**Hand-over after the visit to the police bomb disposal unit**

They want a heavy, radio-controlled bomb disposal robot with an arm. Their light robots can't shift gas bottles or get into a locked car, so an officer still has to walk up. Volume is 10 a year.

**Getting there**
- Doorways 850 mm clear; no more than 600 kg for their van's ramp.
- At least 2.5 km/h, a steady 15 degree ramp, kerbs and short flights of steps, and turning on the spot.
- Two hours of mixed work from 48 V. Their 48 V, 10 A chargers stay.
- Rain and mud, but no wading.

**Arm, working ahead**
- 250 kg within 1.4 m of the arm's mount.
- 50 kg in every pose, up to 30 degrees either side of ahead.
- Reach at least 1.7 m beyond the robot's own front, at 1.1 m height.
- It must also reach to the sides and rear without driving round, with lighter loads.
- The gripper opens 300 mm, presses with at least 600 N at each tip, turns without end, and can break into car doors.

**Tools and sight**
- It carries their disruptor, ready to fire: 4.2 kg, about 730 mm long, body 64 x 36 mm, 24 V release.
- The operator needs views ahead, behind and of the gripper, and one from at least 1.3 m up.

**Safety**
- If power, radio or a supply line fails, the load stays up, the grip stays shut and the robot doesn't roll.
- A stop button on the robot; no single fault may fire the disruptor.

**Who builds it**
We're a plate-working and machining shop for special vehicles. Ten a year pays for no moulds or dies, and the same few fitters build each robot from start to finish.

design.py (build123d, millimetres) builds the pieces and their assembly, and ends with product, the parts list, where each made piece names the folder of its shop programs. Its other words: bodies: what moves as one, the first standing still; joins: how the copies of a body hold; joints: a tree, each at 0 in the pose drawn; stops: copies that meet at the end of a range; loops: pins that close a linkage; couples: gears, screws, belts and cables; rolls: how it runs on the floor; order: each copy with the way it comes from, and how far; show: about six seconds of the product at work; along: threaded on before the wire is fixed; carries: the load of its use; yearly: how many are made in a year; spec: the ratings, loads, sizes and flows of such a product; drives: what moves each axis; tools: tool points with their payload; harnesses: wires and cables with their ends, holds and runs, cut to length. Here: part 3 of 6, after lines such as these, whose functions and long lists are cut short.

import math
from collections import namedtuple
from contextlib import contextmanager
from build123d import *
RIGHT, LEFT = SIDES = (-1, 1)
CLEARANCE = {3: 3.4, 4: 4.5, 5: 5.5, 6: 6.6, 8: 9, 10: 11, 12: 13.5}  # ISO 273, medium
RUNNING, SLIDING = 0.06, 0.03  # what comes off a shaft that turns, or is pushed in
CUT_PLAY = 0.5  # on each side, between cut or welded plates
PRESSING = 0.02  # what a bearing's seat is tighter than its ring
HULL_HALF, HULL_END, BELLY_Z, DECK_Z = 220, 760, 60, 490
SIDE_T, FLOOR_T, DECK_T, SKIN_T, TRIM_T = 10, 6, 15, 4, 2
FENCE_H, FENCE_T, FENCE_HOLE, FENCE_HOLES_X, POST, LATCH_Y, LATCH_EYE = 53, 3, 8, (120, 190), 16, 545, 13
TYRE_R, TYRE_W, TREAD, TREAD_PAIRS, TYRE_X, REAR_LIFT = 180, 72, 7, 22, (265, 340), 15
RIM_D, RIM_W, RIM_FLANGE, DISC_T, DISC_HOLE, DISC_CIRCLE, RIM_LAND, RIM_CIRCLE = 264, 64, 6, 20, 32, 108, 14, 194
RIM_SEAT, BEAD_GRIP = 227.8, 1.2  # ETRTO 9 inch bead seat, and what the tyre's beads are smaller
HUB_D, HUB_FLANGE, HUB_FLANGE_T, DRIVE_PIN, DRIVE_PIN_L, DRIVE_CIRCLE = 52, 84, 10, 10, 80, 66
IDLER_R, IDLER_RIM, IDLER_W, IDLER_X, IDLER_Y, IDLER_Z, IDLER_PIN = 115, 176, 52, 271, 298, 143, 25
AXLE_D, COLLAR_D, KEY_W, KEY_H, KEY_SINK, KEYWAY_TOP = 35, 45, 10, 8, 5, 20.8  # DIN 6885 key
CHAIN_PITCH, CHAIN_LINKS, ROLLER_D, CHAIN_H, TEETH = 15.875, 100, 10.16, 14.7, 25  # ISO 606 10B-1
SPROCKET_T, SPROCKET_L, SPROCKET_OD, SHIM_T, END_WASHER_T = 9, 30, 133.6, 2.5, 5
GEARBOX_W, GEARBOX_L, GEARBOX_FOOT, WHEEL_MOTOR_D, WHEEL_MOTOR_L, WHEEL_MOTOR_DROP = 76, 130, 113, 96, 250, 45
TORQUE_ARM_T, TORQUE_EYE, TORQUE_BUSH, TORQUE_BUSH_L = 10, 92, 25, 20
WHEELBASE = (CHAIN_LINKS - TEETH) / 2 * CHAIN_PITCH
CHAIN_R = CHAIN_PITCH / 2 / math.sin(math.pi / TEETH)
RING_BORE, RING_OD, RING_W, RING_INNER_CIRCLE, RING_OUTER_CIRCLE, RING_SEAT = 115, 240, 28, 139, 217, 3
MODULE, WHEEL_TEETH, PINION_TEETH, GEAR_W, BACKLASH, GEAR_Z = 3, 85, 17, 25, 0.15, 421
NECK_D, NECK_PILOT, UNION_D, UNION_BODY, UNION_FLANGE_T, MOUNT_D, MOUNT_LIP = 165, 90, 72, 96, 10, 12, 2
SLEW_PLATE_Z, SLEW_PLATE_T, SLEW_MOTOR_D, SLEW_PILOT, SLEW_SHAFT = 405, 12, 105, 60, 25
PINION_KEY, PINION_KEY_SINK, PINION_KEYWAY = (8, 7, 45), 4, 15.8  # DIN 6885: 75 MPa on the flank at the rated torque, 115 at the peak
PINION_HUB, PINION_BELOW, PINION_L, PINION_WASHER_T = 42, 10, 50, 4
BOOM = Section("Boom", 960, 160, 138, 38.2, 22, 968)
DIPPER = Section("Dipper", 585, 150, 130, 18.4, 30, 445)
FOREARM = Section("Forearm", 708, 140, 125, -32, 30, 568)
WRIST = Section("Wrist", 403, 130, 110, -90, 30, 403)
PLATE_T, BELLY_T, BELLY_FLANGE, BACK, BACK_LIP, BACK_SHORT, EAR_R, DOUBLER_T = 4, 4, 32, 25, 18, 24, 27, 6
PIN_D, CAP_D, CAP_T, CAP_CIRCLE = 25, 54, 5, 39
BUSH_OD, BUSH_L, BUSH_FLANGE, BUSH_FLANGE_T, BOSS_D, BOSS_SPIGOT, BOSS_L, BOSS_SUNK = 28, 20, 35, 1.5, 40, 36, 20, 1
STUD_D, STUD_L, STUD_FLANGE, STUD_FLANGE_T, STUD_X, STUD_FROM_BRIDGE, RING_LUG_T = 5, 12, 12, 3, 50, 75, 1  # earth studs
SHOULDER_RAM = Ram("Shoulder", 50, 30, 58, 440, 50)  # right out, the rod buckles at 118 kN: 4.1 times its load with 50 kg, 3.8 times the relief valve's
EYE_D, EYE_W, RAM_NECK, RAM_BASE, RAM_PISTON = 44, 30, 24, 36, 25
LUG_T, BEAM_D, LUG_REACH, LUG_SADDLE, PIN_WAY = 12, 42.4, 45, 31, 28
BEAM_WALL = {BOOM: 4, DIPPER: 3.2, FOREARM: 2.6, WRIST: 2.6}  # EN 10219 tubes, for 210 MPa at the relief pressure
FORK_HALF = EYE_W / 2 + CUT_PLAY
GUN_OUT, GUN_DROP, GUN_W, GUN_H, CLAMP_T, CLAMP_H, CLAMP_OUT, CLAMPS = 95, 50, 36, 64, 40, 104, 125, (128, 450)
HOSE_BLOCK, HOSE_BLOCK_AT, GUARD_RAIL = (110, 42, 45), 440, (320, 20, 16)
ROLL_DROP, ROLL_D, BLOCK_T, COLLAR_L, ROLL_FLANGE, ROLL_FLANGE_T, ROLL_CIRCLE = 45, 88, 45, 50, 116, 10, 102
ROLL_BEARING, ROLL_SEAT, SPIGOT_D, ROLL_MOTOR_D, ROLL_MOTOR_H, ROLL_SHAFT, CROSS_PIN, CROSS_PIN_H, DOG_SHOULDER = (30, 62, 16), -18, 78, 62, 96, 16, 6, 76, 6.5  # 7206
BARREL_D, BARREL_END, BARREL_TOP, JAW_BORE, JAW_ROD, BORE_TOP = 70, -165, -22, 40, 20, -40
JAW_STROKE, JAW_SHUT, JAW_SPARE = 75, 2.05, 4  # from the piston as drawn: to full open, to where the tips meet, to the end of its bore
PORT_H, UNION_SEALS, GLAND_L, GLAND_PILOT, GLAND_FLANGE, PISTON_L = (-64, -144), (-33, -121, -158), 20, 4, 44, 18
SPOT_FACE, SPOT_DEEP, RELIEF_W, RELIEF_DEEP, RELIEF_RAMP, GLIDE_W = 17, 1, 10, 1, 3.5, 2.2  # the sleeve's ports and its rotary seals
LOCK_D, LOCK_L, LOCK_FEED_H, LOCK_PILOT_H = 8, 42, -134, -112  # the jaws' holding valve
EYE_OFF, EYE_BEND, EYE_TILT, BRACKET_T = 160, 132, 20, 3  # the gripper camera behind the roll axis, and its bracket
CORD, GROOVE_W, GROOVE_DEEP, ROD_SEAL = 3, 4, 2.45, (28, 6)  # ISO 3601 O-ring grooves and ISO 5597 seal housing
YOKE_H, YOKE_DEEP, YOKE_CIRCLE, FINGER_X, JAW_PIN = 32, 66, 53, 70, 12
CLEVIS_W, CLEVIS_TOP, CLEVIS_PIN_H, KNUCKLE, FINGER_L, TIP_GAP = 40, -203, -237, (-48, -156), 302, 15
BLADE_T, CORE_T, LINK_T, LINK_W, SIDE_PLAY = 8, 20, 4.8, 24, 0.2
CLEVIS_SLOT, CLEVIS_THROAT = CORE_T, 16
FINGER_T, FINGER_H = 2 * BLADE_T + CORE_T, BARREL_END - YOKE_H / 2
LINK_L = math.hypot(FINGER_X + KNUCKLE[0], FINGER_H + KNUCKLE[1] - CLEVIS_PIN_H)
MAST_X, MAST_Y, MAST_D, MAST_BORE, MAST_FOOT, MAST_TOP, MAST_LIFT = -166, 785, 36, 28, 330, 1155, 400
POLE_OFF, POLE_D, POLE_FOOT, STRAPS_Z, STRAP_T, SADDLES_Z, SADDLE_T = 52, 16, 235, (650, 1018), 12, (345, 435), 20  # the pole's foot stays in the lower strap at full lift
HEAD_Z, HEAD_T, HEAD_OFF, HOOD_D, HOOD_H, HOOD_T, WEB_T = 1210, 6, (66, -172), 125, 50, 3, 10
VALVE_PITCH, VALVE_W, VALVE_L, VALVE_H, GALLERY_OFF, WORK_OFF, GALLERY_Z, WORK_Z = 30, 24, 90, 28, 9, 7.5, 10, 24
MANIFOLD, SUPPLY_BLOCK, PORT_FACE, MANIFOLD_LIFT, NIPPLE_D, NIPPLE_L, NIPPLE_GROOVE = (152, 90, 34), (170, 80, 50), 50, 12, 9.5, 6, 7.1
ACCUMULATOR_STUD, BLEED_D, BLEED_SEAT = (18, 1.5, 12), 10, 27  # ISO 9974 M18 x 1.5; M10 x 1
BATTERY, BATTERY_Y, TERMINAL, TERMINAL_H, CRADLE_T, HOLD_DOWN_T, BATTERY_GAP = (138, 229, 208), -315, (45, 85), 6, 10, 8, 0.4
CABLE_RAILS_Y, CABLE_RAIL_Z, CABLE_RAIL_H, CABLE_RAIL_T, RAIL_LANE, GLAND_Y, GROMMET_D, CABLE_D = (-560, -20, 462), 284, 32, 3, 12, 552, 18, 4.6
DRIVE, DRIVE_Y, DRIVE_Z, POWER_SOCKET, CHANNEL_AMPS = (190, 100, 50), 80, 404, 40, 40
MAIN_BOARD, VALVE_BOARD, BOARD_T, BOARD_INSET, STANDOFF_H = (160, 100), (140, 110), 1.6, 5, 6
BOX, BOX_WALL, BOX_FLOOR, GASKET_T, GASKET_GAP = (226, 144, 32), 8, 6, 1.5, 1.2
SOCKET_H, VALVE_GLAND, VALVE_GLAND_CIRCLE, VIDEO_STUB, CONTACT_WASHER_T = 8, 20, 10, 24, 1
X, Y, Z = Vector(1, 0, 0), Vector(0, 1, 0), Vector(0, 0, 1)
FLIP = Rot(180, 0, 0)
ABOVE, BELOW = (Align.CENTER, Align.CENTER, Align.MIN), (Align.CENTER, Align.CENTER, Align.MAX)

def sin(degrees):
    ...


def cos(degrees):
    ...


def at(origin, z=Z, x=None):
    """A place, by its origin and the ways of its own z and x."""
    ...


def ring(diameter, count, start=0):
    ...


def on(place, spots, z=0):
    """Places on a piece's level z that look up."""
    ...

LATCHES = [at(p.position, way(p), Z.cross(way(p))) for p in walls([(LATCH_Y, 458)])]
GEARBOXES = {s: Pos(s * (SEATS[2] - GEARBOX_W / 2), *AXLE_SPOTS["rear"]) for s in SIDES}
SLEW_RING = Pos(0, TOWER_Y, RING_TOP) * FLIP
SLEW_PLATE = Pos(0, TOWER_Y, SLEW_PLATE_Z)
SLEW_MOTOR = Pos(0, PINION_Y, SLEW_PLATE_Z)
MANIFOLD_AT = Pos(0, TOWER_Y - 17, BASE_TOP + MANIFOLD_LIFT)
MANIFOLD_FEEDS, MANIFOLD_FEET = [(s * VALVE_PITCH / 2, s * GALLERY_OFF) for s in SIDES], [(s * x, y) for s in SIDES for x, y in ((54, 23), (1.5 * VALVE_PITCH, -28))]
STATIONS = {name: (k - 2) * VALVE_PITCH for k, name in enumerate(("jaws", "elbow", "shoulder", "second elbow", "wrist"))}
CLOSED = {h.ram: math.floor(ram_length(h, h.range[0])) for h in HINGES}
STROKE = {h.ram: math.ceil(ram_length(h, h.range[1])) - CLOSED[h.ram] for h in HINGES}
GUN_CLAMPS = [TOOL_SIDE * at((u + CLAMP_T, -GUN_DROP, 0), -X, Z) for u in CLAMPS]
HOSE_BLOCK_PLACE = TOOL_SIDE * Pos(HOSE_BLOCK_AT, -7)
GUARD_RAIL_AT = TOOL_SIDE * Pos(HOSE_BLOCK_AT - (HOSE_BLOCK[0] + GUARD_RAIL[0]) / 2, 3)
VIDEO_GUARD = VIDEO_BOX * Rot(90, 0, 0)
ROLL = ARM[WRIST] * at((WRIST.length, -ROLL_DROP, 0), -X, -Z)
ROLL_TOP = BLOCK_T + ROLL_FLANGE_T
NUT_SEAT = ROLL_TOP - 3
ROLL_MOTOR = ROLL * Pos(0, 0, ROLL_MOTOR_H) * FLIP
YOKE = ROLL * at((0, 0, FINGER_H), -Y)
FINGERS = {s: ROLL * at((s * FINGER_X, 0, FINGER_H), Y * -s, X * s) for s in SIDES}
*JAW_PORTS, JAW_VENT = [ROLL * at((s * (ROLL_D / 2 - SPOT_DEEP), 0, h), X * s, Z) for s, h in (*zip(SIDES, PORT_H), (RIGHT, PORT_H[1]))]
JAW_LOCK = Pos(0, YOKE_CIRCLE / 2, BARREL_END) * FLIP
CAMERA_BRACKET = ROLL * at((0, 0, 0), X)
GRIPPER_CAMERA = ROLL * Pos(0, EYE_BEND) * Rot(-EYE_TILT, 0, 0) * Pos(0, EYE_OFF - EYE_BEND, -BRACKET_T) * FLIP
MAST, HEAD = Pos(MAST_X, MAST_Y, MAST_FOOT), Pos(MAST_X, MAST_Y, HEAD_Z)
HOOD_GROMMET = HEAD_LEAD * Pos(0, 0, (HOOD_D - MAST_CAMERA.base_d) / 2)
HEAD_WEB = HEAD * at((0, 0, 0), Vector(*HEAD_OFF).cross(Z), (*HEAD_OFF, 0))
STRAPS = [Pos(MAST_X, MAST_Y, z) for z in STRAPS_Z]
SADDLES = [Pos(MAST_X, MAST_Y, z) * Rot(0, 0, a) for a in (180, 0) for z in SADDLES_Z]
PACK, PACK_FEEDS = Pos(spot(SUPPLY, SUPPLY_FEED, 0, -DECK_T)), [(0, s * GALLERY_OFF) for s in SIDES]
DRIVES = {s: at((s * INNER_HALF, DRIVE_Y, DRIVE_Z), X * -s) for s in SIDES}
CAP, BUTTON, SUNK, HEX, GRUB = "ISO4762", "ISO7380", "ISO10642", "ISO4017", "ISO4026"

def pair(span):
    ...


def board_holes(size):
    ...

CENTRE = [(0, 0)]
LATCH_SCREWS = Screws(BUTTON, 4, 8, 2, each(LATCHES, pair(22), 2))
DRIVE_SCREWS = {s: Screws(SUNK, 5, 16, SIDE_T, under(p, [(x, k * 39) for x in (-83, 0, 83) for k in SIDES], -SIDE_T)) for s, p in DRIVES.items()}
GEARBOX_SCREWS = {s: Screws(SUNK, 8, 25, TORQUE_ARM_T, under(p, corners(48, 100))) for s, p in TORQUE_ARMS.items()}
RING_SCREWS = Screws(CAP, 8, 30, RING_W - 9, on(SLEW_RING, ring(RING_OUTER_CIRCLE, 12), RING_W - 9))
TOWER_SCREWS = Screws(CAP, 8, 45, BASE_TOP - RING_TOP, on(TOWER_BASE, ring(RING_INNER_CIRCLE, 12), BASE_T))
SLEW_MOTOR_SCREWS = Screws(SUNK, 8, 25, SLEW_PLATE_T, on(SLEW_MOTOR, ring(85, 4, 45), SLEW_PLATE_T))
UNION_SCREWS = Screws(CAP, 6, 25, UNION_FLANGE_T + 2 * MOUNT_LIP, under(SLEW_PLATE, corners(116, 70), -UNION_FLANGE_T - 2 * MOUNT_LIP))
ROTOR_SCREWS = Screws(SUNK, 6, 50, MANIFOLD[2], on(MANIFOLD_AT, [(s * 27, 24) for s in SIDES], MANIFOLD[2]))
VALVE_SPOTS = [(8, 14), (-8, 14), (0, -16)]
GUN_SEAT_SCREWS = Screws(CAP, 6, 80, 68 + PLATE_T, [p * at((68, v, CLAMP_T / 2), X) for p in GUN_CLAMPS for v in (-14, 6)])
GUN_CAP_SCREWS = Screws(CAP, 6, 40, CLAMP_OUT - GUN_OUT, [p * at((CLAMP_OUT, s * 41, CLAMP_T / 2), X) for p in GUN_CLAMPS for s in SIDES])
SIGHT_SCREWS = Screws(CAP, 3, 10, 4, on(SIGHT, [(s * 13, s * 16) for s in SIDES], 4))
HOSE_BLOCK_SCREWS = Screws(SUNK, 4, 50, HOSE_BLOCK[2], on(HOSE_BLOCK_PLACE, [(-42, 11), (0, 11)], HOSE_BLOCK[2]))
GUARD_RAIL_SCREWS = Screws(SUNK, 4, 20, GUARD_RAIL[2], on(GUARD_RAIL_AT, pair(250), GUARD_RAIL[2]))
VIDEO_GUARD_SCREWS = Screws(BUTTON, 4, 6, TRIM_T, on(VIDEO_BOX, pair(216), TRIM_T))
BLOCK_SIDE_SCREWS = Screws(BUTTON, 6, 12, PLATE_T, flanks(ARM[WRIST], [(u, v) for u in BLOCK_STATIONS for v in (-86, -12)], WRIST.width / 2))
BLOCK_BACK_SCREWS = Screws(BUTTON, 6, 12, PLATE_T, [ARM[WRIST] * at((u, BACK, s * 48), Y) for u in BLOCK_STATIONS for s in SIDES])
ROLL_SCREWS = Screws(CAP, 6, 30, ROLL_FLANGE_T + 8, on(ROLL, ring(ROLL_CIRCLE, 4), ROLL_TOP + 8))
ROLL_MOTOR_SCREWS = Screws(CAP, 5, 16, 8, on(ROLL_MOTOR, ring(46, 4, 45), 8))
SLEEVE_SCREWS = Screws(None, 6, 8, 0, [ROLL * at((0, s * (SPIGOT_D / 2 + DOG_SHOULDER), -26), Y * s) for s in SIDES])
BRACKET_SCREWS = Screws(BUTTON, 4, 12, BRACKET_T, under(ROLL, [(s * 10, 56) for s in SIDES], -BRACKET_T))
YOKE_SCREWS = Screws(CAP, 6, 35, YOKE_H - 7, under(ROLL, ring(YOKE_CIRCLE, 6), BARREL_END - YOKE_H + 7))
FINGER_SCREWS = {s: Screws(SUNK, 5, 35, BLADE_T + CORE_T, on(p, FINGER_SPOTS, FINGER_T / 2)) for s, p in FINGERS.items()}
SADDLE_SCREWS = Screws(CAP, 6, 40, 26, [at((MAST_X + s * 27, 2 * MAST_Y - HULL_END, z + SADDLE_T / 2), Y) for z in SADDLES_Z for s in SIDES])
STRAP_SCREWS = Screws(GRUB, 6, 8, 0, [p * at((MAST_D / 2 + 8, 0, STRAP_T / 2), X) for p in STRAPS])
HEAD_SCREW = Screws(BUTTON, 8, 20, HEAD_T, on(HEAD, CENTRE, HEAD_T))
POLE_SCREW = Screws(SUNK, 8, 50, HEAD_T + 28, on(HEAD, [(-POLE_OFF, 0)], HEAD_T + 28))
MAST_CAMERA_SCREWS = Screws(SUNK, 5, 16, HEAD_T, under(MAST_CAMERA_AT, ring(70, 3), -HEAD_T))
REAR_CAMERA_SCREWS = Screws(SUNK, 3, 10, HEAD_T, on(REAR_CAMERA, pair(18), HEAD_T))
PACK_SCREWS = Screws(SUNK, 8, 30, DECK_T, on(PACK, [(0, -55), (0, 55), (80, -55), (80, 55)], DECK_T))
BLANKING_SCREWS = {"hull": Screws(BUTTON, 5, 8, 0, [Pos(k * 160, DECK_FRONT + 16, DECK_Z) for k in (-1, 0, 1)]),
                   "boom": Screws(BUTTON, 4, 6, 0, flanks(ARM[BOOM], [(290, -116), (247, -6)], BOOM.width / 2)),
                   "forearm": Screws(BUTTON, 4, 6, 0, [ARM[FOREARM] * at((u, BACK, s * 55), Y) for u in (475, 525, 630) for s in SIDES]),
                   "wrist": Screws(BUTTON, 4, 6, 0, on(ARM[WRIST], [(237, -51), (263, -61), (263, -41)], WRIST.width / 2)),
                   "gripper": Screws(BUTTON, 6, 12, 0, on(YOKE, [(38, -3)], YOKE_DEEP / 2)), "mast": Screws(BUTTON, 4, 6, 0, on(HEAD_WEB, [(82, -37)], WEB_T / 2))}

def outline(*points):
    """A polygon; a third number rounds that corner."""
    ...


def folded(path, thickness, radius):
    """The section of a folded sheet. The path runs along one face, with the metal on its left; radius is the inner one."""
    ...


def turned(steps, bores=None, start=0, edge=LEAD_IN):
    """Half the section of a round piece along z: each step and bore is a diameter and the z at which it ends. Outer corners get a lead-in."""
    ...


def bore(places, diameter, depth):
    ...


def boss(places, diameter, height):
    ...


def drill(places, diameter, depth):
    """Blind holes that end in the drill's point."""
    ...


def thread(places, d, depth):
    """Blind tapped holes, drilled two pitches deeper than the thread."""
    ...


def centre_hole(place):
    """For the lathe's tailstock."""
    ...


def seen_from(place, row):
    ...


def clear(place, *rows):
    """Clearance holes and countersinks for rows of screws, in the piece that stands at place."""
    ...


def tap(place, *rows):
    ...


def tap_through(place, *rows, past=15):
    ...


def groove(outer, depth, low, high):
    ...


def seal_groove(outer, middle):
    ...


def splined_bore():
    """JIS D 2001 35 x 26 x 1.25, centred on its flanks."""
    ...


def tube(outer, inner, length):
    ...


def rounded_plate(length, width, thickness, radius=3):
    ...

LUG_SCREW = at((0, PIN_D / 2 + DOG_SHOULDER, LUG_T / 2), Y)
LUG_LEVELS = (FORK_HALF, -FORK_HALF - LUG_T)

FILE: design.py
def make_ram_pin():
    """Ground, for the lined bush of the eye; 145 MPa of bending at the relief pressure. A dog point in each lug keeps it from turning, and it has a thread for a puller."""
    half = FORK_HALF + LUG_T
    with BuildPart() as bolt:
        revolve(turned([(PIN_D - SLIDING, half)], start=-half), Axis.Z)
        thread([Pos(0, 0, half), Pos(0, 0, -half) * FLIP], 8, 12)
        drill([Pos(0, 0, z) * LUG_SCREW for z in LUG_LEVELS], 4.2, SLEEVE_SCREWS.length + 0.2)
    return bolt.part


def cross_tube(link, diameter=BEAM_D, wall=None):
    with BuildPart() as beam:
        with BuildSketch():
            Circle(diameter / 2)
            Circle(diameter / 2 - (wall or BEAM_WALL[link]), mode=Mode.SUBTRACT)
        extrude(amount=link.width / 2 - PLATE_T, both=True)
    return beam.part


def make_boom_tube():
    return cross_tube(BOOM)


def make_dipper_tube():
    return cross_tube(DIPPER)


def make_forearm_tube():
    return cross_tube(FOREARM)


def make_wrist_tube():
    return cross_tube(WRIST)


def make_disruptor_seat():
    half, face = CLAMP_H / 2, GUN_OUT - 0.5
    with BuildPart() as seat:
        with BuildSketch():
            add(outline((0, -32), (40, -32, 10), (60, -half, 10), (face, -half), (face, half), (50, half, 4), (50, 18, 9), (0, 18)))
            with Locations((GUN_OUT, 0)):
                RectangleRounded(GUN_W, GUN_H, 10, mode=Mode.SUBTRACT)
        extrude(amount=CLAMP_T)
        clear(GUN_CLAMPS[0], GUN_SEAT_SCREWS)
        bore([p * FLIP for p in seen_from(GUN_CLAMPS[0], GUN_SEAT_SCREWS)], 11, 12)
        tap(GUN_CLAMPS[1], GUN_CAP_SCREWS, SIGHT_SCREWS)
    return seat.part


def make_disruptor_cap():
    half, face = CLAMP_H / 2, GUN_OUT + 0.5
    with BuildPart() as cap:
        with BuildSketch():
            add(outline((face, -half), (CLAMP_OUT, -half, 5), (CLAMP_OUT, half, 5), (face, half)))
            with Locations((GUN_OUT, 0)):
                RectangleRounded(GUN_W, GUN_H, 10, mode=Mode.SUBTRACT)
        extrude(amount=CLAMP_T)
        clear(GUN_CLAMPS[0], GUN_CAP_SCREWS)
    return cap.part


HOSE_BLOCK_PORTS = [Pos(10, -8) * FLIP, at((HOSE_BLOCK[0] / 2, -8, 25), X)]


def make_hose_block():
    with BuildPart() as block:
        add(rounded_plate(*HOSE_BLOCK))
        bore(HOSE_BLOCK_PORTS, 8, 9)  # M8 x 1, sealed on the milled face as in ISO 9974-1
        drill(HOSE_BLOCK_PORTS, 7, 11)
        drill(HOSE_BLOCK_PORTS[:1], 4.5, 25)
        drill(HOSE_BLOCK_PORTS[1:], 5.5, 48)
        clear(HOSE_BLOCK_PLACE, HOSE_BLOCK_SCREWS)
    return block.part


def make_guard_rail():
    with BuildPart() as rail:
        Box(*GUARD_RAIL, align=ABOVE)
        clear(GUARD_RAIL_AT, GUARD_RAIL_SCREWS)
    return rail.part


def make_video_guard():
    with BuildPart() as guard:
        extrude(folded([(-116, 0), (-98, 0), (-62, 40), (62, 40), (98, 0), (116, 0)], TRIM_T, 3), 22, both=True)
        clear(VIDEO_GUARD, VIDEO_GUARD_SCREWS)
    return guard.part


# ---------------------------------------------------------------- roll unit and gripper


def make_roll_block():
    front, rear = PLATE_T - BACK - ROLL_DROP, WRIST.depth - ROLL_DROP
    with BuildPart() as block:
        with BuildSketch():
            with Locations((0, (front + rear) / 2)):
                RectangleRounded(WRIST.width - 2 * (PLATE_T + SIDE_PLAY), rear - front, 5)
            Circle(ROLL_D / 2, mode=Mode.SUBTRACT)
        extrude(amount=BLOCK_T)
        tap(ROLL, BLOCK_SIDE_SCREWS, BLOCK_BACK_SCREWS, ROLL_SCREWS, BRACKET_SCREWS)
    return block.part


def make_camera_bracket():
    """Holds the camera far enough out to look past the yoke at the tips."""
    leg = EYE_OFF - EYE_BEND + 14
    with BuildPart() as bracket:
        extrude(folded([(EYE_BEND + leg * cos(EYE_TILT), -leg * sin(EYE_TILT)), (EYE_BEND, 0), (ROLL_D / 2 + 3, 0)], BRACKET_T, 4), 18, both=True)
        clear(CAMERA_BRACKET, BRACKET_SCREWS)
        bore([CAMERA_BRACKET.inverse() * GRIPPER_CAMERA], CLEARANCE[6], BRACKET_T)
    return bracket.part


def make_roll_housing():
    outer, width = ROLL_BEARING[1] - PRESSING, ROLL_BEARING[2]
    with BuildPart() as housing:
        revolve(turned([(ROLL_D - RUNNING, BLOCK_T), (ROLL_FLANGE, ROLL_TOP)], [(SPIGOT_D, ROLL_SEAT), (outer, ROLL_SEAT + width), (outer - 8, NUT_SEAT - width), (outer, ROLL_TOP)], -COLLAR_L), Axis.Z)
        clear(ROLL, ROLL_SCREWS)
        tap_through(ROLL, SLEEVE_SCREWS)
    return housing.part


def make_roll_motor_mount():
    with BuildPart() as mount:
        revolve(turned([(ROLL_BEARING[1] - RUNNING, ROLL_TOP), (ROLL_FLANGE, ROLL_TOP + 8), (72, ROLL_MOTOR_H)], [(56, ROLL_MOTOR_H - 8), (32, ROLL_MOTOR_H)], ROLL_TOP - 2.5), Axis.Z)
        bore([at((36, 0, CROSS_PIN_H), X)], 14, 72)  # the cross pin is driven in through here
        clear(ROLL, ROLL_SCREWS, ROLL_MOTOR_SCREWS)
    return mount.part


LOCK_PLUG = at((0, BARREL_D / 2, PORT_H[1] - 2), Y)


def make_roll_spindle():
    """The spindle is also the barrel of the jaws' cylinder: oil reaches it through two grooves under the fixed sleeve.
    The closing oil passes a holding valve in its wall, so no leak of a hose or a rotary seal lets the jaws go; the opening oil lifts that valve."""
    journal = ROLL_BEARING[0]
    with BuildPart() as spindle:
        revolve(turned([(BARREL_D - RUNNING, BARREL_TOP), (journal + 8, ROLL_SEAT), (journal + PRESSING / 2, NUT_SEAT + 12), (26, CROSS_PIN_H + 9)], [(JAW_BORE, BORE_TOP), (0, CROSS_PIN_H + 9)], BARREL_END), Axis.Z)
        bore([Pos(0, 0, CROSS_PIN_H + 9)], ROLL_SHAFT, 24)
        groove(journal, 1.2, NUT_SEAT - 3, NUT_SEAT)  # relief of the M30 x 1.5 thread
        for middle in UNION_SEALS:
            groove(BARREL_D, GROOVE_DEEP, middle - GLIDE_W / 2, middle + GLIDE_W / 2)
        groove(BARREL_D, 1, LOCK_PILOT_H - 3, BORE_TOP + 1)
        groove(BARREL_D, 1, PORT_H[1] + 2, LOCK_FEED_H + 3)
        bore([at((0, BARREL_D / 2, BORE_TOP - 2), Y), LOCK_PLUG], 4, BARREL_D / 2)
        bore([at((0, BARREL_D / 2, h), Y) for h in (LOCK_FEED_H, LOCK_PILOT_H)], 3, (BARREL_D - YOKE_CIRCLE) / 2)
        drill([JAW_LOCK], LOCK_D, LOCK_L + 0.5)
        drill([JAW_LOCK], 5, LOCK_PILOT_H - BARREL_END + 2)
        bore([at((13, 0, CROSS_PIN_H), X)], CROSS_PIN, 26)
        tap(ROLL, YOKE_SCREWS)
    return spindle.part


def port_relief(h):
    """Radius and height round the undercut in which a port ends; its ramps let the seals pass unhurt."""
    return [(BARREL_D / 2 + deep, h + s * (RELIEF_W / 2 + ramp)) for s, deep, ramp in ((-1, 0, RELIEF_RAMP), (-1, RELIEF_DEEP, 0), (1, RELIEF_DEEP, 0), (1, 0, RELIEF_RAMP))]


def make_oil_sleeve():
    with BuildPart() as sleeve:
        revolve(turned([(ROLL_D, -COLLAR_L), (SPIGOT_D - SLIDING, ROLL_SEAT - 2)], [(BARREL_D, ROLL_SEAT - 2)], BARREL_END + 0.5, 1), Axis.Z)
        for h in PORT_H:
            revolve(Plane.XZ * outline(*port_relief(h), (BARREL_D / 2 - 1, h)), Axis.Z, mode=Mode.SUBTRACT)
        ports = [ROLL.inverse() * p for p in (*JAW_PORTS, JAW_VENT)]
        bore(ports, 8, 12)  # M8 x 1 with the spot face of ISO 9974-1
        bore([p * FLIP for p in ports], SPOT_FACE, 2 * SPOT_DEEP)
        drill(seen_from(ROLL, SLEEVE_SCREWS), 4.2, SLEEVE_SCREWS.length + 0.2)  # for the dog points that hold it against the seals' drag
    return sleeve.part


GLAND_TOP = BARREL_END - GLAND_PILOT + GLAND_L
PISTON_TOP = BORE_TOP - JAW_SPARE - 4


def make_jaw_piston():
    with BuildPart() as piston:
        revolve(turned([(12, CLEVIS_TOP), (JAW_ROD - RUNNING, GLAND_TOP + JAW_STROKE), (26, PISTON_TOP - PISTON_L), (JAW_BORE - RUNNING, PISTON_TOP), (20, BORE_TOP - JAW_SPARE)], start=CLEVIS_TOP - 17, edge=1), Axis.Z)
        centre_hole(Pos(0, 0, CLEVIS_TOP - 17) * FLIP)
        groove(12, 1.3, CLEVIS_TOP - 4, CLEVIS_TOP)
        seal_groove(JAW_BORE, PISTON_TOP - PISTON_L / 2)
    return piston.part


def make_jaw_gland():
    with BuildPart() as gland:
        revolve(turned([(GLAND_FLANGE - RUNNING, GLAND_PILOT), (JAW_BORE - SLIDING, GLAND_L)], [ROD_SEAL, (JAW_ROD, GLAND_L)]), Axis.Z)
        seal_groove(JAW_BORE, 13)
    return gland.part


def yoke_slots():
    with BuildSketch(Plane.XZ, mode=Mode.PRIVATE) as slots:
        with Locations(*pair(2 * FINGER_X + 10)):
            RectangleRounded(60, FINGER_T + 2 * CUT_PLAY, 6.5)
    return slots.sketch


def make_gripper_yoke():
    with BuildPart() as yoke:
        with BuildSketch():
            SlotCenterToCenter(2 * FINGER_X, YOKE_H)
            with Locations(*pair(2 * FINGER_X)):
                Circle(JAW_PIN / 2, mode=Mode.SUBTRACT)
        extrude(amount=YOKE_DEEP / 2, both=True)
        extrude(yoke_slots(), YOKE_H, both=True, mode=Mode.SUBTRACT)
        top = [at((0, YOKE_H / 2, 0), Y)]
        bore(top, GLAND_FLANGE, GLAND_PILOT)
        bore(top, JAW_ROD + 0.5, YOKE_H)  # close, to back the rod seal
        clear(YOKE, YOKE_SCREWS)
        bore([p * FLIP for p in seen_from(YOKE, YOKE_SCREWS)], 11, 10)
        tap(YOKE, BLANKING_SCREWS["gripper"])
    return yoke.part


def make_clevis():
    high = CLEVIS_TOP - CLEVIS_PIN_H
    with BuildPart() as clevis:
        with BuildSketch():
            Rectangle(CLEVIS_W, high, align=(Align.CENTER, Align.MIN))
            Circle(CLEVIS_W / 2)
            Circle(JAW_PIN / 2, mode=Mode.SUBTRACT)
        extrude(amount=FINGER_T / 2, both=True)
        with Locations((0, CLEVIS_THROAT - CLEVIS_W / 2)):
            Box(CLEVIS_W, CLEVIS_W, CLEVIS_SLOT, mode=Mode.SUBTRACT)
        bore([at((0, high, 0), Y)], 12, high - CLEVIS_THROAT)
    return clevis.part


def make_jaw_link(stock=0):
    """Hardened and ground. Wide open at 100 bar a leaf pulls 8.1 kN, 140 MPa across its eye."""
    with BuildPart() as link:
        with BuildSketch(Plane.XY.offset(-stock)):
            SlotCenterPoint((LINK_L / 2, 0), (LINK_L, 0), LINK_W)
            with Locations((0, 0), (LINK_L, 0)):
                Circle(JAW_PIN / 2 - stock, mode=Mode.SUBTRACT)
        extrude(amount=LINK_T + 2 * stock)
    return link.part


def make_link_spacer():
    return tube(LINK_W - 2, JAW_PIN + 0.5, LINK_T)


def finger_outline(inner):
    """The finger about its pivot: back, tip and toothed face, closed by the given inner edge."""
    face = TIP_GAP / 2 - FINGER_X
    teeth = [(face + 3 * (k % 2), -240 + 5 * k) for k in range(13)]
    bend, tip = Vector(17, -78), Vector(face + 10, -FINGER_L)
    barbs = [tuple(bend + (tip - bend).normalized() * (132 + 14 * k + along) - X * deep)[:2] for k in range(3) for along, deep in ((0, 0), (7, 3), (8, 0))]
    with BuildSketch(mode=Mode.PRIVATE) as finger:
        add(outline((-14, 0), (14, 0), (bend.X, bend.Y, 30), *barbs, (tip.X, tip.Y, 3), (face, -FINGER_L), *teeth, *inner))
        Circle(14)
        Circle(JAW_PIN / 2, mode=Mode.SUBTRACT)
        with Locations((1, -39)):
            SlotOverall(40, 11, rotation=90, mode=Mode.SUBTRACT)
    return finger.sketch


def finger_blade(tapped):
    with BuildPart() as blade:
        with BuildSketch():
            add(finger_outline([(TIP_GAP / 2 - FINGER_X, -148, 14), (-14, -60, 20)]))
            add(outline((-8, -78, 2), (4, -88, 2), (-7, -120, 2), (-27, -113, 2)), mode=Mode.SUBTRACT)
            add(outline((-29, -135, 2), (-14, -141, 2), (-33, -197, 2), (-47, -193, 2), (-31, -165, 8)), mode=Mode.SUBTRACT)
            with Locations(KNUCKLE):
                Circle(JAW_PIN / 2, mode=Mode.SUBTRACT)
        extrude(amount=BLADE_T)
        if tapped:
            tap_through(FINGERS[LEFT] * Pos(0, 0, -FINGER_T / 2), FINGER_SCREWS[LEFT])
        else:
            clear(FINGERS[LEFT] * Pos(0, 0, CORE_T / 2), FINGER_SCREWS[LEFT])
    return blade.part


def make_finger_blade():
    return finger_blade(False)


def make_tapped_finger_blade():
    return finger_blade(True)


def make_finger_core():
    with BuildPart() as core:
        extrude(finger_outline([(-50, -180), (-50, -196, 3), (-36, -200, 3), (-20, -146), (-23, -128), (-11, -112), (-3, -88), (-14, -64)]), CORE_T / 2)
        clear(FINGERS[LEFT] * Pos(0, 0, -CORE_T / 2), FINGER_SCREWS[LEFT])
    return core.part


def jaw_pin(grip):
    """Headed, hardened and ground, with the groove of a DIN 6799 clip of size 9."""
    with BuildPart() as bolt:
        revolve(turned([(JAW_PIN - RUNNING, 0), (18, 3)], start=-grip - 4), Axis.Z)
        groove(JAW_PIN, 1.5, -grip - CUT_PLAY - 1.15, -grip - CUT_PLAY)
        centre_hole(Pos(0, 0, -grip - 4) * FLIP)
    return bolt.part


def make_finger_pin():
    return jaw_pin(YOKE_DEEP)


def make_link_pin():
    return jaw_pin(FINGER_T)


# ---------------------------------------------------------------- mast


def mast_saddle(tapped):
    with BuildPart() as saddle:
        with BuildSketch():
            add(outline((-36, 1), (36, 1), (36, MAST_Y - HULL_END), (-36, MAST_Y - HULL_END)))
            Circle(MAST_D / 2, mode=Mode.SUBTRACT)
        extrude(amount=SADDLE_T)
        if tapped:
            tap(SADDLES[0], SADDLE_SCREWS)
        else:
            clear(SADDLES[2], SADDLE_SCREWS)
    return saddle.part


def make_mast_saddle():
    return mast_saddle(True)


def make_mast_saddle_cap():
    return mast_saddle(False)


def make_mast_strap():
    with BuildPart() as strap:
        with BuildSketch():
            Circle(MAST_D / 2 + 8)
            SlotCenterPoint((-POLE_OFF / 2, 0), (0, 0), POLE_D + 16)
            Circle(MAST_D / 2 + 0.1, mode=Mode.SUBTRACT)
            with Locations((-POLE_OFF, 0)):
                Circle(POLE_D / 2 + 0.25, mode=Mode.SUBTRACT)
        extrude(amount=STRAP_T)
        tap_through(STRAPS[0], STRAP_SCREWS)
    return strap.part


def make_guide_pole():
    with BuildPart() as pole:
        Cylinder(POLE_D / 2, HEAD_Z - POLE_FOOT, align=BELOW)
        tap(HEAD * Pos(-POLE_OFF, 0), POLE_SCREW)
    return pole.part


def make_pole_socket():
    return tube(24, POLE_D + 0.2, HOOD_H)


def make_pole_cap():
    with BuildPart() as cap:
        revolve(turned([(24, 20), (52, 28)], edge=1), Axis.Z)
        clear(HEAD * Pos(-POLE_OFF, 0, HEAD_T), POLE_SCREW)
    return cap.part


def make_head_plate():
    x, y = HEAD_OFF
    with BuildPart() as plate:
        with BuildSketch():
            add(outline((x - 45, y), (x + 45, y), (22, 22, 12), (20 - POLE_OFF, 22, 8), (20 - POLE_OFF, 66, 8), (-18 - POLE_OFF, 66, 8), (-18 - POLE_OFF, -18, 12), (-20, -18, 12)))
            with Locations(HEAD_OFF):
                Circle(86)
        extrude(amount=HEAD_T)
        clear(HEAD, HEAD_SCREW, POLE_SCREW, MAST_CAMERA_SCREWS, REAR_CAMERA_SCREWS)
    return plate.part


def make_camera_hood():
    with BuildPart() as hood:
        with BuildSketch():
            Circle(HOOD_D / 2)
            Circle(HOOD_D / 2 - HOOD_T, mode=Mode.SUBTRACT)
        extrude(amount=HOOD_H)
        bore([Pos(0, 0, HOOD_H) * HOOD_GROMMET], GROMMET_D, 2 * HOOD_T)  # cable way
    return hood.part


def make_head_web():
    with BuildPart() as web:
        extrude(outline((20, 0), (math.hypot(*HEAD_OFF) - HOOD_D / 2, 0), (math.hypot(*HEAD_OFF) - HOOD_D / 2, -HOOD_H), (20, 6 - HOOD_H, 6)), WEB_T / 2, both=True)
        tap_through(HEAD_WEB, BLANKING_SCREWS["mast"])
    return web.part


# ---------------------------------------------------------------- boards


def bare_board(size, pegs=()):
    with BuildPart() as board:
        with BuildSketch():
            Rectangle(*size)
            with Locations(*board_holes(size)):
                Circle(1.6, mode=Mode.SUBTRACT)
            for peg in pegs:
                with Locations(peg):
                    Circle(1.5, mode=Mode.SUBTRACT)
        extrude(amount=BOARD_T)
    return board.part


def make_main_board():
    return bare_board(MAIN_BOARD)

def make_valve_board():
    """Its right-angle Micro-Fit headers snap in with one peg, or two from four columns on."""
    spans = {header[:2]: 3 * ((len(header.nets) - 1) // 2) for header in HEADERS["Valve board"].values()}
    return bare_board(VALVE_BOARD, {(x + math.copysign(5.8, x), y + s * (span / 2 - 2.15) * (span > 6)) for (x, y), span in spans.items() for s in SIDES})


# ---------------------------------------------------------------- standard parts

CAP_HEAD = {3: (5.5, 2.5), 4: (7, 3), 5: (8.5, 4), 6: (10, 5), 8: (13, 6), 10: (16, 8)}  # head, socket
BUTTON_HEAD = {3: (5.7, 2), 4: (7.6, 2.5), 5: (9.5, 3), 6: (10.5, 4), 8: (14, 5), 10: (17.5, 6)}


def hexagon(flats, low, high, mode=Mode.ADD, place=Pos()):
    extrude(place * Pos(0, 0, low) * outline(*ring(flats / cos(30), 6)), high - low, mode=mode)


def make_screw(kind, d, length):
    r = d / 2
    section = [(0, -length), (r - 0.1 * d, -length), (r, 0.1 * d - length)]
    if kind == CAP:
        (head, socket), top = CAP_HEAD[d], d
        section += [(r, 0), (head / 2, 0), (head / 2, 0.9 * d), (head / 2 - 0.1 * d, top)]
    elif kind == BUTTON:
        (head, socket), top = BUTTON_HEAD[d], 0.55 * d
        section += [(r, 0), (head / 2, 0), (head / 2, 0.1 * d), (0.4 * head, 0.35 * d), (0.42 * d, top)]
    elif kind == SUNK:
        socket, top = BUTTON_HEAD[d][1], 0
        section += [(r, -0.62 * d), (1.12 * d, 0)]
    else:
        socket, top = r, 0
        section += [(r, 0)]
    with BuildPart() as screw:
        revolve(Plane.XZ * outline(*section, (0, top)), Axis.Z)
        if kind == HEX:
            hexagon(1.5 * d, 0, 0.625 * d)
        else:
            hexagon(socket, top - 0.35 * d, top, Mode.SUBTRACT)
    return screw.part


def make_dog_screw():
    with BuildPart() as dog:
        revolve(turned([(4, -DOG_SHOULDER), (SLEEVE_SCREWS.d, 0)], start=-SLEEVE_SCREWS.length, edge=0.3), Axis.Z)
        hexagon(3, -2, 0, Mode.SUBTRACT)
    return dog.part


def make_nut(d, flats, high, collar=0):
    with BuildPart() as nut:
        hexagon(flats, 0, high)
        if collar:
            Cylinder(0.47 * flats, high + collar, align=ABOVE)
        Hole(d / 2)
    return nut.part


def make_ring(inner, outer, high, start=0):
    with BuildPart() as washer:
        revolve(turned([(outer, start + high)], [(inner, start + high)], start, 0), Axis.Z)
    return washer.part


def make_o_ring(inner, cord=CORD):
    with BuildPart() as seal:
        Torus((inner + cord) / 2, cord / 2)
    return seal.part


def make_rod_seal():
    """Drawn free: its lips stand into the rod and the gland."""
    rod, seat = JAW_ROD / 2, ROD_SEAL[0] / 2
    with BuildPart() as seal:
        revolve(Plane.XZ * outline((rod + 0.2, 0), (seat - 0.2, 0), (seat + 0.45, 5), (seat - 1, 5.4), (rod + 2, 3), (rod + 1, 5.4), (rod - 0.45, 5)), Axis.Z)
    return seal.part


def make_lip_seal(shaft, outer, width):
    """Drawn free: its lip stands into the shaft."""
    with BuildPart() as seal:
        revolve(Plane.XZ * outline((shaft / 2 + 1.5, 0), (outer / 2, 0), (outer / 2, width), (shaft / 2 + 0.5, width), (shaft / 2 - 0.75, width - 2)), Axis.Z)
    return seal.part


def make_e_clip(inner=9, outer=18.5, thickness=1.1, mouth=7.6):
    with BuildPart() as clip:
        add(make_ring(inner, outer, thickness))
        with Locations((outer / 2, 0)):
            Box(outer, mouth, 4 * thickness, mode=Mode.SUBTRACT)
    return clip.part


def make_key(width, high, length):
    with BuildPart() as key:
        with BuildSketch(Plane.YZ):
            SlotOverall(length, width, rotation=90)
        extrude(amount=high)
    return key.part


def make_drive_pin():
    with BuildPart() as dowel:
        revolve(turned([(DRIVE_PIN + PRESSING, DRIVE_PIN_L)], edge=1), Axis.Z)
    return dowel.part


def make_glide_ring():
    """Drawn free: it stands into the sleeve."""
    return make_ring(BARREL_D - 2 * GROOVE_DEEP, BARREL_D + 0.8, 1.8, -0.9)


def make_torque_bush():
    with BuildPart() as bush:
        revolve(turned([(16, 3), (TORQUE_BUSH + 2 * PRESSING, TORQUE_BUSH_L - 2), (16, TORQUE_BUSH_L)], [(10.2, TORQUE_BUSH_L)]), Axis.Z)
    return bush.part


def make_union_mount():
    with BuildPart() as mount:
        revolve(turned([(MOUNT_D + 4, -MOUNT_LIP - UNION_FLANGE_T), (MOUNT_D, -MOUNT_LIP), (MOUNT_D + 4, 0)], [(6.4, 0)], -UNION_SCREWS.grip), Axis.Z)
    return mount.part


def make_hole_plug():
    with BuildPart() as plug:
        revolve(turned([(PIN_WAY + 2, -PLATE_T), (PIN_WAY, 0), (PIN_WAY + 5, 1.5)], [(PIN_WAY - 6, 0), (0, 1.5)], -PLATE_T - 2), Axis.Z)
    return plug.part


def make_bleed_valve():
    with BuildPart() as valve:
        revolve(turned([(3.8, -BLEED_SEAT - 1.2), (5, -10), (BLEED_D, 0), (8, 12), (16, 20)], start=-BLEED_SEAT - 4, edge=0), Axis.Z)
        hexagon(14, 0, 6)
    return valve.part


def make_race(sizes, outer):
    inside, outside, width = sizes
    track, ridge = (inside + outside) / 4 + (0.05 if outer else 0), 0.2 * width
    if outside < 100:
        track = inside / 2 + 0.16 * (outside - inside) + (0.05 if outer else 0)
    seat = (outside if outer else inside) / 2
    with BuildPart() as race:
        revolve(Plane.XZ * outline((seat, 0), (track, 0), (track, width / 2 - ridge), (track + ridge, width / 2), (track, width / 2 + ridge), (track, width), (seat, width)), Axis.Z)
    return race.part


def make_slewing_outer_ring():
    with BuildPart() as race:
        add(make_race((RING_BORE, RING_OD, RING_W), True))
        clear(SLEW_RING, RING_SCREWS)
        bore([p * FLIP for p in seen_from(SLEW_RING, RING_SCREWS)], 14, 10)
    return race.part


def make_slewing_inner_ring():
    with BuildPart() as race:
        add(make_race((RING_BORE, RING_OD, RING_W), False))
        tap_through(SLEW_RING, TOWER_SCREWS, past=RING_W)
    return race.part


def make_bush():
    with BuildPart() as bush:
        revolve(turned([(BUSH_FLANGE, 0), (BUSH_OD + 2 * PRESSING, BUSH_L)], [(PIN_D + SLIDING, BUSH_L)], -BUSH_FLANGE_T, 0), Axis.Z)
    return bush.part


def make_grommet():
    with BuildPart() as grommet:
        revolve(turned([(GROMMET_D + 2, -SKIN_T), (GROMMET_D, 0), (GROMMET_D + 5, 2)], [(11, 2)], -SKIN_T - 2), Axis.Z)
    return grommet.part


def make_standoff():
    with BuildPart() as standoff:
        hexagon(5.5, 0, STANDOFF_H)
        Cylinder(1.5, 6, align=BELOW)
        bore([Pos(0, 0, STANDOFF_H)], 3, STANDOFF_H - 1)
    return standoff.part


def make_cable_gland(d, inner, ways=CENTRE):
    with BuildPart() as gland:
        revolve(turned([(d, 0), (d + 2, 20)], start=-8, edge=1.5), Axis.Z)
        hexagon(1.2 * d, 0, 4)
        hexagon(1.2 * d, 8, 16)
        bore([Pos(0, 0, 10)], d - 4, 18)
        with Locations(*ways):
            Hole(inner / 2)
    return gland.part


VALVE_GLAND_WAYS = ring(VALVE_GLAND_CIRCLE, len(STATIONS))


def make_panel_socket(socket):
    with BuildPart() as shell:
        revolve(turned([(socket.d, 0), (socket.plug + 1, SOCKET_H)], start=-BOX_WALL), Axis.Z)
        hexagon(socket.flats, 0, 4)
    return shell.part


def make_earth_stud():
    with BuildPart() as stud:
        revolve(turned([(STUD_FLANGE, STUD_FLANGE_T), (STUD_D, STUD_FLANGE_T + STUD_L)]), Axis.Z)
    return stud.part


NIPPLE_H, ELBOW_H, LONG_ELBOW_H, ELBOW_OUT = 16, 7, 14, 15


def make_port_plug():
    with BuildPart() as plug:
        revolve(turned([(8, 0), (12, 3)], start=-6), Axis.Z)
        hexagon(4, 0, 3, Mode.SUBTRACT)
    return plug.part


def make_hose_nipple():
    with BuildPart() as nipple:
        revolve(turned([(8, 0), (10, NIPPLE_H)], start=-7), Axis.Z)
        hexagon(12, 0, 5)
        hexagon(12, 8, 14)
        Hole(1.5)
    return nipple.part


def make_hose_elbow(stem_d=8, stem=7, high=ELBOW_H):
    """A DIN 7642 banjo on a hollow socket screw; the hose leaves along x."""
    with BuildPart() as elbow:
        revolve(turned([(stem_d, 0), (stem_d + 6, high + 6), (stem_d + 4, high + 11)], start=-stem), Axis.Z)
        hexagon(5, high + 7, high + 11, Mode.SUBTRACT)
        boss([at((0, 0, high), X)], 9, ELBOW_OUT)
        hexagon(11, ELBOW_OUT - 6, ELBOW_OUT - 1, place=at((0, 0, high), X, Z))
        bore([Pos(0, 0, high + 2)], 4, high + stem + 2)
        bore([at((ELBOW_OUT, 0, high), X)], 3, ELBOW_OUT)
    return elbow.part


SLANT_MOUTH = Pos(0, 0, 16) * Rot(0, 45, 0) * Pos(0, 0, 32)


def make_slant_fitting():
    with BuildPart() as fitting:
        revolve(turned([(8, 0), (13, 22)], start=-7), Axis.Z)
        hexagon(14, 0, 5)
        sockets([SLANT_MOUTH], 11, 32)
        hexagon(13, -22, -15, place=SLANT_MOUTH)
        bore([Pos(0, 0, 18)], 4, 25)
        bore([SLANT_MOUTH], 3, 32)
    return fitting.part


def make_hook():
    with BuildPart() as hook:
        with BuildLine(Plane.YZ) as path:
            Line((0, -SKIN_T), (0, 12))
            ThreePointArc((0, 12), (-6, 18), (-12, 12))
            ThreePointArc((-12, 12), (-21, 3), (-30, 12))
        with BuildSketch(Plane.XY.offset(-SKIN_T)):
            Circle(2)
        sweep(path=path.line)
    return hook.part


def make_latch():
    with BuildPart() as latch:
        Box(32, 14, 2, align=ABOVE)
        extrude(Plane.YZ * outline((-22, 0), (56, 0), (56, 4), (20, 8, 4), (-10, 8, 4), (-22, 3)), 6, both=True)
        boss([at((-9, v, 4), X) for v in (16, 48)], 5, 18)
        with Locations((0, 54)):
            Box(LATCH_EYE - 1, 4, FENCE_T, align=BELOW)
        clear(LATCHES[0], LATCH_SCREWS)
    return latch.part


# ---------------------------------------------------------------- bought units


def make_tyre():
    half, crown, flange, bead = TYRE_W / 2 - 1, TYRE_R - TREAD, RIM_D / 2, RIM_W / 2 - RIM_FLANGE
    wall = [((RIM_SEAT - BEAD_GRIP) / 2, bead), (flange, bead), (flange, RIM_W / 2), (142, half), (156, half), (166, 28), (crown - 1, 13)]
    middle, inner, shoulder, flank = ([(crown - 4, -8), (TYRE_R, -7), (TYRE_R, 7), (crown - 4, 8)], [(crown - 4, 4), (TYRE_R - 0.5, 5), (TYRE_R - 3, 21), (crown - 8, 22)],
                                      [(crown - 6, 16), (TYRE_R - 2, 17), (TYRE_R - 9, 33), (crown - 14, 30)], [(162, 26), (172, 29), (164, half + 2), (154, half - 2)])
    with BuildPart(mode=Mode.PRIVATE) as knobs:
        for row, sections in enumerate(([middle, shoulder], [inner, flank])):
            for section in sections:
                for s in (1,) if section is middle else SIDES:
                    revolve(Rot(0, 0, 180 * row / TREAD_PAIRS - 2.3) * (Plane.XZ * outline(*[(r, s * z) for r, z in section])), Axis.Z, 4.6)
    with BuildPart() as tyre:
        revolve(Plane.XZ * outline(*wall, *[(r, -z) for r, z in wall[::-1]]), Axis.Z)
        with PolarLocations(0, TREAD_PAIRS):
            add(knobs.part)
    return tyre.part


def make_idler_centre():
    edge, rim = IDLER_W / 2, IDLER_RIM / 2
    half = [(IDLER_PIN / 2, edge), (32, edge), (36, 8), (rim - 14, 8), (rim - 8, edge - 1), (rim, edge - 1)]
    with BuildPart() as centre:
        revolve(Plane.XZ * outline(*half, *[(r, -z) for r, z in half[::-1]]), Axis.Z)
        with PolarLocations(55, 6):
            Hole(13)
    return centre.part


def make_idler_tyre():
    edge = IDLER_W / 2 - 1
    with BuildPart() as tyre:
        revolve(Plane.XZ * outline((IDLER_RIM / 2, -edge), (IDLER_R, -edge, 16), (IDLER_R, edge, 16), (IDLER_RIM / 2, edge)), Axis.Z)
    return tyre.part


def make_sprocket():
    """The teeth lie under z = 0, the hub beyond them; a gap points to +x."""
    seat = ROLLER_D / 2 + 0.05
    with BuildPart() as sprocket:
        with BuildSketch():
            Circle(SPROCKET_OD / 2)
            with PolarLocations(CHAIN_R, TEETH):
                Circle(seat, mode=Mode.SUBTRACT)
                add(outline((-1.7, -4.8), (5, -7.4), (5, 7.4), (-1.7, 4.8)), mode=Mode.SUBTRACT)
        extrude(amount=-SPROCKET_T)
        Cylinder(35, SPROCKET_L, align=BELOW)
        splined_bore()
        bore([Pos(), Pos(0, 0, -SPROCKET_L) * FLIP], AXLE_D + 1, 1)
    return sprocket.part


def make_chain(rise=0):
    """A closed loop round two like sprockets, the first at the origin and the second on x, which rises; a roller lies plumb over the first."""
    run, pins = (CHAIN_LINKS - TEETH) / 2, []
    for k in range(CHAIN_LINKS):
        back, s = divmod(k + rise * TEETH / 360, CHAIN_LINKS / 2)
        p = Vector(min(s, run) * CHAIN_PITCH, 0) + Vector(0, CHAIN_R).rotate(Axis.Z, -max(s - run, 0) * 360 / TEETH)
        pins.append(Vector(WHEELBASE, 0) - p if back else p)
    middles = [(p + q) / 2 for p, q in zip(pins, pins[1:] + pins[:1])]

    def edge(side):
        stations = [station for p, m in zip(pins, middles) for station in ((p, CHAIN_H / 2), (m, CHAIN_H / 2 - 1.5))]
        return outline(*[tuple(p + (p - Vector(min(max(p.X, 0), WHEELBASE), 0)).normalized() * side * out)[:2] for p, out in stations])

    with BuildPart() as chain:
        extrude(edge(1), 8.3, both=True)
        extrude(edge(-1), 8.3, both=True, mode=Mode.SUBTRACT)
        Box(4 * WHEELBASE, WHEELBASE, 9.65, mode=Mode.SUBTRACT)
        with Locations(*pins):
            Cylinder(ROLLER_D / 2, 9.65)
    return chain.part


WHEEL_MOTOR_SOCKET = Pos(0, -GEARBOX_L / 2 - 32, WHEEL_MOTOR_D / 2 + 14 - WHEEL_MOTOR_DROP)


def sockets(places, diameter, high):
    """Connector shells whose mouths lie at the given places."""
    boss([p * FLIP for p in places], diameter, high)


def make_wheel_gear_motor():
    foot, front = -GEARBOX_FOOT, at((0, -GEARBOX_L / 2, -WHEEL_MOTOR_DROP), -Y)
    with BuildPart() as unit:
        extrude(Plane.YZ * outline((-GEARBOX_L / 2, foot), (GEARBOX_L / 2, foot), (GEARBOX_L / 2, 65, 40), (-GEARBOX_L / 2, 65, 40)), GEARBOX_W / 2 - 2, both=True)
        boss([front], WHEEL_MOTOR_D, WHEEL_MOTOR_L - 60)
        boss([front], WHEEL_MOTOR_D - 12, WHEEL_MOTOR_L - 20)  # spring brake
        boss([front], 50, WHEEL_MOTOR_L)  # encoder
        sockets([WHEEL_MOTOR_SOCKET], POWER_SOCKET, 20)
        Cylinder(27.55, GEARBOX_W, rotation=(0, 90, 0), mode=Mode.SUBTRACT)
        Cylinder(52, 30.1, rotation=(0, 90, 0), mode=Mode.SUBTRACT)
        bore(seen_from(GEARBOXES[LEFT], GEARBOX_SCREWS[LEFT]), 8, GEARBOX_SCREWS[LEFT].length + 2)
    return unit.part


def make_wheel_gear_output():
    with BuildPart() as sleeve:
        Cylinder(27.5, GEARBOX_W)
        Cylinder(51, 30)
        splined_bore()
    return sleeve.part


def gear_motor(diameter, gearbox, length, pilot, shaft, place, screws):
    with BuildPart() as unit:
        revolve(turned([(diameter - 14, 35 - length), (diameter - 6, -gearbox), (diameter, 0), (pilot - RUNNING, 4)], start=-length), Axis.Z)
        bore([Pos(0, 0, 4)], shaft + 5.1, 20)
        bore([Pos(0, 0, -14.95)], shaft + 18, 20.1)
        bore(seen_from(place, screws), screws.d, screws.length + 2)
    return unit.part


SLEW_MOTOR_SOCKET, ROLL_MOTOR_SOCKET = at((0, SLEW_MOTOR_D / 2 + 10, -160), Y), Pos(-38, 30, -36) * FLIP


def make_slewing_gear_motor():
    with BuildPart() as unit:
        add(gear_motor(SLEW_MOTOR_D, 120, 270, SLEW_PILOT, SLEW_SHAFT, SLEW_MOTOR, SLEW_MOTOR_SCREWS))
        sockets([SLEW_MOTOR_SOCKET], 26, 20)
    return unit.part


PINION_SEAT = GEAR_Z - PINION_BELOW - SLEW_PLATE_Z
SLEW_SHAFT_END = PINION_SEAT + PINION_L - 1
PINION_KEY_AT = Pos(SLEW_SHAFT / 2 - PINION_KEY_SINK, 0, (PINION_SEAT + SLEW_SHAFT_END) / 2)


def make_slewing_gear_output():
    with BuildPart() as shaft:
        revolve(turned([(SLEW_SHAFT + 16, -15), (SLEW_SHAFT + 5, PINION_SEAT), (SLEW_SHAFT, SLEW_SHAFT_END)], start=-35), Axis.Z)
        add(PINION_KEY_AT * make_key(*PINION_KEY), mode=Mode.SUBTRACT)
        bore([Pos(0, 0, SLEW_SHAFT_END)], 10, 28)
    return shaft.part


def make_roll_gear_motor():
    with BuildPart() as unit:
        add(gear_motor(ROLL_MOTOR_D, 70, 160, 32, ROLL_SHAFT, ROLL_MOTOR, ROLL_MOTOR_SCREWS))
        with Locations(ROLL_MOTOR_SOCKET * Pos(5, 5, -6)):
            Box(30, 30, 22, align=BELOW)
        sockets([ROLL_MOTOR_SOCKET], 12, 6)
    return unit.part


def make_roll_gear_output():
    with BuildPart() as shaft:
        revolve(turned([(ROLL_SHAFT + 16, -15), (ROLL_SHAFT + 5, 8), (ROLL_SHAFT - SLIDING, 32)], start=-35), Axis.Z)
        bore([at((ROLL_SHAFT / 2, 0, ROLL_MOTOR_H - CROSS_PIN_H), X)], CROSS_PIN, ROLL_SHAFT)
    return shaft.part


UNION_PORTS = [at((s * 17, UNION_BODY / 2 + 12, -45), Y) for s in SIDES]
UNION_SOCKET = at((-UNION_BODY / 2 - 12, -20, -85), -Y)
ROTOR_TOP = MANIFOLD_AT.position.Z - SLEW_PLATE_Z
UNION_LEAD = Pos(-14, 28, ROTOR_TOP)  # in the rotor's end face, behind the manifold: lead and plug go ahead of the rotor through plate, neck and base


def make_union_body():
    with BuildPart() as body:
        add(Pos(0, 0, -UNION_FLANGE_T - MOUNT_LIP) * rounded_plate(138, UNION_BODY, UNION_FLANGE_T, 8))
        sockets([Pos(0, 0, -MOUNT_LIP)], UNION_BODY - 2, 103)
        sockets(UNION_PORTS, 14, 24)
        with Locations(UNION_SOCKET * Pos(4, 0, -6)):
            Box(32, 24, 28, align=BELOW)
        sockets([UNION_SOCKET], 20, 6)
        bore([Pos()], 50.1, 95)
        bore([Pos(0, 0, -69.95)], 62, 20.1)
        bore(seen_from(SLEW_PLATE, UNION_SCREWS), MOUNT_D, UNION_SCREWS.grip)
    return body.part


def feed_nipples(places, below):
    """They plug into the underside of a valve block, each with the groove of an O-ring."""
    boss([p * Pos(0, 0, -below) for p in places], NIPPLE_D - RUNNING, below + NIPPLE_L)
    bore([p * Pos(0, 0, NIPPLE_L) for p in places], 4.5, 60)
    for place in places:
        add(place * make_ring(NIPPLE_GROOVE, NIPPLE_D + 1, 2, NIPPLE_L / 2 - 1), mode=Mode.SUBTRACT)


def make_union_rotor():
    with BuildPart() as rotor:
        revolve(turned([(60, -70), (50, 0.5), (UNION_D, ROTOR_TOP)], start=-90), Axis.Z)
        feed_nipples(on(SLEW_PLATE.inverse() * MANIFOLD_AT, MANIFOLD_FEEDS), 0)
        bore(seen_from(SLEW_PLATE, ROTOR_SCREWS), ROTOR_SCREWS.d, ROTOR_SCREWS.length + 2)
    return rotor.part


def eye(toward):
    Cylinder(EYE_D / 2, EYE_W)
    with Locations((toward * RAM_NECK / 2, 0)):
        Box(RAM_NECK, EYE_W, EYE_W)
    Cylinder(PIN_D / 2 + 0.03, EYE_W, mode=Mode.SUBTRACT)


def valve_face(ram):
    """The face of a cylinder's holding valve that has its two hose tails and, between them, the stroke sensor's socket."""
    if ram is SHOULDER_RAM:
        return at((ram.valve + 50, 0, -ram.tube / 2 - 12), X, Y)
    return at((ram.valve, ram.tube / 2 + 12, 0), -X, Z)


TAILS, TAIL_L = pair(36), 14
ROD_SIDE_PORTS = [Pos(SHOULDER_RAM.valve + 10, 0, -SHOULDER_RAM.tube / 2 - 18) * Rot(0, -35, 0) * FLIP,
                  Pos(SHOULDER_RAM.barrel - 16, 0, 2 - SHOULDER_RAM.tube / 2) * Rot(0, 0, 35) * FLIP]


def make_ram_barrel(ram):
    face = valve_face(ram)
    with BuildPart() as barrel:
        revolve(Rot(0, 90, 0) * turned([(ram.tube, ram.barrel - 14), (ram.tube - 3, ram.barrel)], [(0, RAM_BASE), (ram.bore, RAM_BASE + RAM_PISTON + STROKE[ram]), (ram.rod + 0.1, ram.barrel)], RAM_NECK, 0), Axis.X)
        eye(1)
        with Locations(face):
            Box(52, 24.5, 50, align=BELOW)
        with Locations(Pos(0, -face.position.Y / 3, -face.position.Z / 3) * face):
            Box(26, 16, 50, align=BELOW)
        boss(on(face, TAILS), 11, TAIL_L)
        boss([face], 8, 6)
        if ram is SHOULDER_RAM:
            boss([port * Pos(0, 0, -2) for port in ROD_SIDE_PORTS], 14, 24)
            sockets([port * SLANT_MOUTH for port in ROD_SIDE_PORTS], 10, 32)
        else:
            boss([at((ram.valve + 25, ram.tube / 2 + 3, 0), X)], 8, RAM_BASE + RAM_PISTON + STROKE[ram] - ram.valve - 20)
        bore([at((RAM_BASE, 0, 0), -X)], ram.bore, RAM_PISTON + STROKE[ram])
    return barrel.part


def make_ram_rod(ram):
    tail = RAM_BASE - CLOSED[ram]
    with BuildPart() as rod:
        revolve(Rot(0, 90, 0) * turned([(ram.bore - 0.1, tail + RAM_PISTON), (ram.rod, -1 - RAM_NECK), (ram.rod - 1, 2 - RAM_NECK)], start=tail, edge=0), Axis.X)
        eye(-1)
    return rod.part


VALVE_SOCKET = Pos(0, -34, VALVE_H + 3)


def make_valve():
    with BuildPart() as valve:
        Box(VALVE_W, 38, VALVE_H, align=ABOVE)
        boss([at((0, -VALVE_L / 2, VALVE_H / 2), Y)], VALVE_W - 1, VALVE_L)
        sockets([VALVE_SOCKET], 10, 10)
        bore(on(Pos(), VALVE_SPOTS, VALVE_H), CLEARANCE[3], VALVE_H)
    return valve.part


PUMP_SOCKET = at((-115, -78, -80), -Y)


def make_power_pack():
    with BuildPart() as pack:
        Box(40, 130, 150, align=BELOW)
        with Locations((60, 0)):
            Box(80, 130, 18, align=BELOW)
        with BuildSketch(Plane.YZ.offset(20)):
            with Locations((0, -84)):
                RectangleRounded(156, 160, 18)
        extrude(amount=202)
        boss([at((-20, 0, -80), -X)], 126, 126)
        sockets([PUMP_SOCKET], POWER_SOCKET, 20)
        feed_nipples(on(Pos(), PACK_FEEDS, DECK_T), DECK_T)
        bore(seen_from(PACK, PACK_SCREWS), 8, PACK_SCREWS.length + 2)
    return pack.part


def make_can(diameter, high, neck=8, edge=2, stud=(8, 1, 7)):
    """A round unit on a threaded stud: diameter, pitch, length."""
    d, _, length = stud
    with BuildPart() as can:
        revolve(Plane.XZ * outline((0, -length), (d / 2, -length), (d / 2, neck), (diameter / 2, neck, edge), (diameter / 2, high, edge), (0, high)), Axis.Z)
        hexagon(d + 6, 0, neck)
    return can.part


TERMINALS = on(Pos(), [(TERMINAL[0], s * TERMINAL[1]) for s in SIDES], BATTERY[2] + TERMINAL_H)


def make_battery():
    with BuildPart() as battery:
        add(rounded_plate(*BATTERY, 6))
        sockets(TERMINALS, 16, TERMINAL_H)
        boss(TERMINALS, 6, 10)
    return battery.part


DRIVE_OUTS = [at((DRIVE[0] / 2 + 10, s * 29, 27), X) for s in SIDES]
*DRIVE_STUDS, DRIVE_BUS = [at((-DRIVE[0] / 2 - 6, y, 22), -X) for y in (-34, -4, 36)]


def make_motor_drive():
    with BuildPart() as drive:
        add(rounded_plate(*DRIVE, 5))
        with Locations((0, 0, DRIVE[2])):
            with GridLocations(0, 12, 1, 7):
                Box(DRIVE[0], 5, 8, mode=Mode.SUBTRACT)
        sockets(DRIVE_OUTS, POWER_SOCKET, 10)
        sockets([DRIVE_BUS], 12, 6)
        sockets(DRIVE_STUDS, 14, 6)
        boss(DRIVE_STUDS, 6, 10)
        bore(seen_from(DRIVES[RIGHT], DRIVE_SCREWS[RIGHT]), 5, 18)
    return drive.part
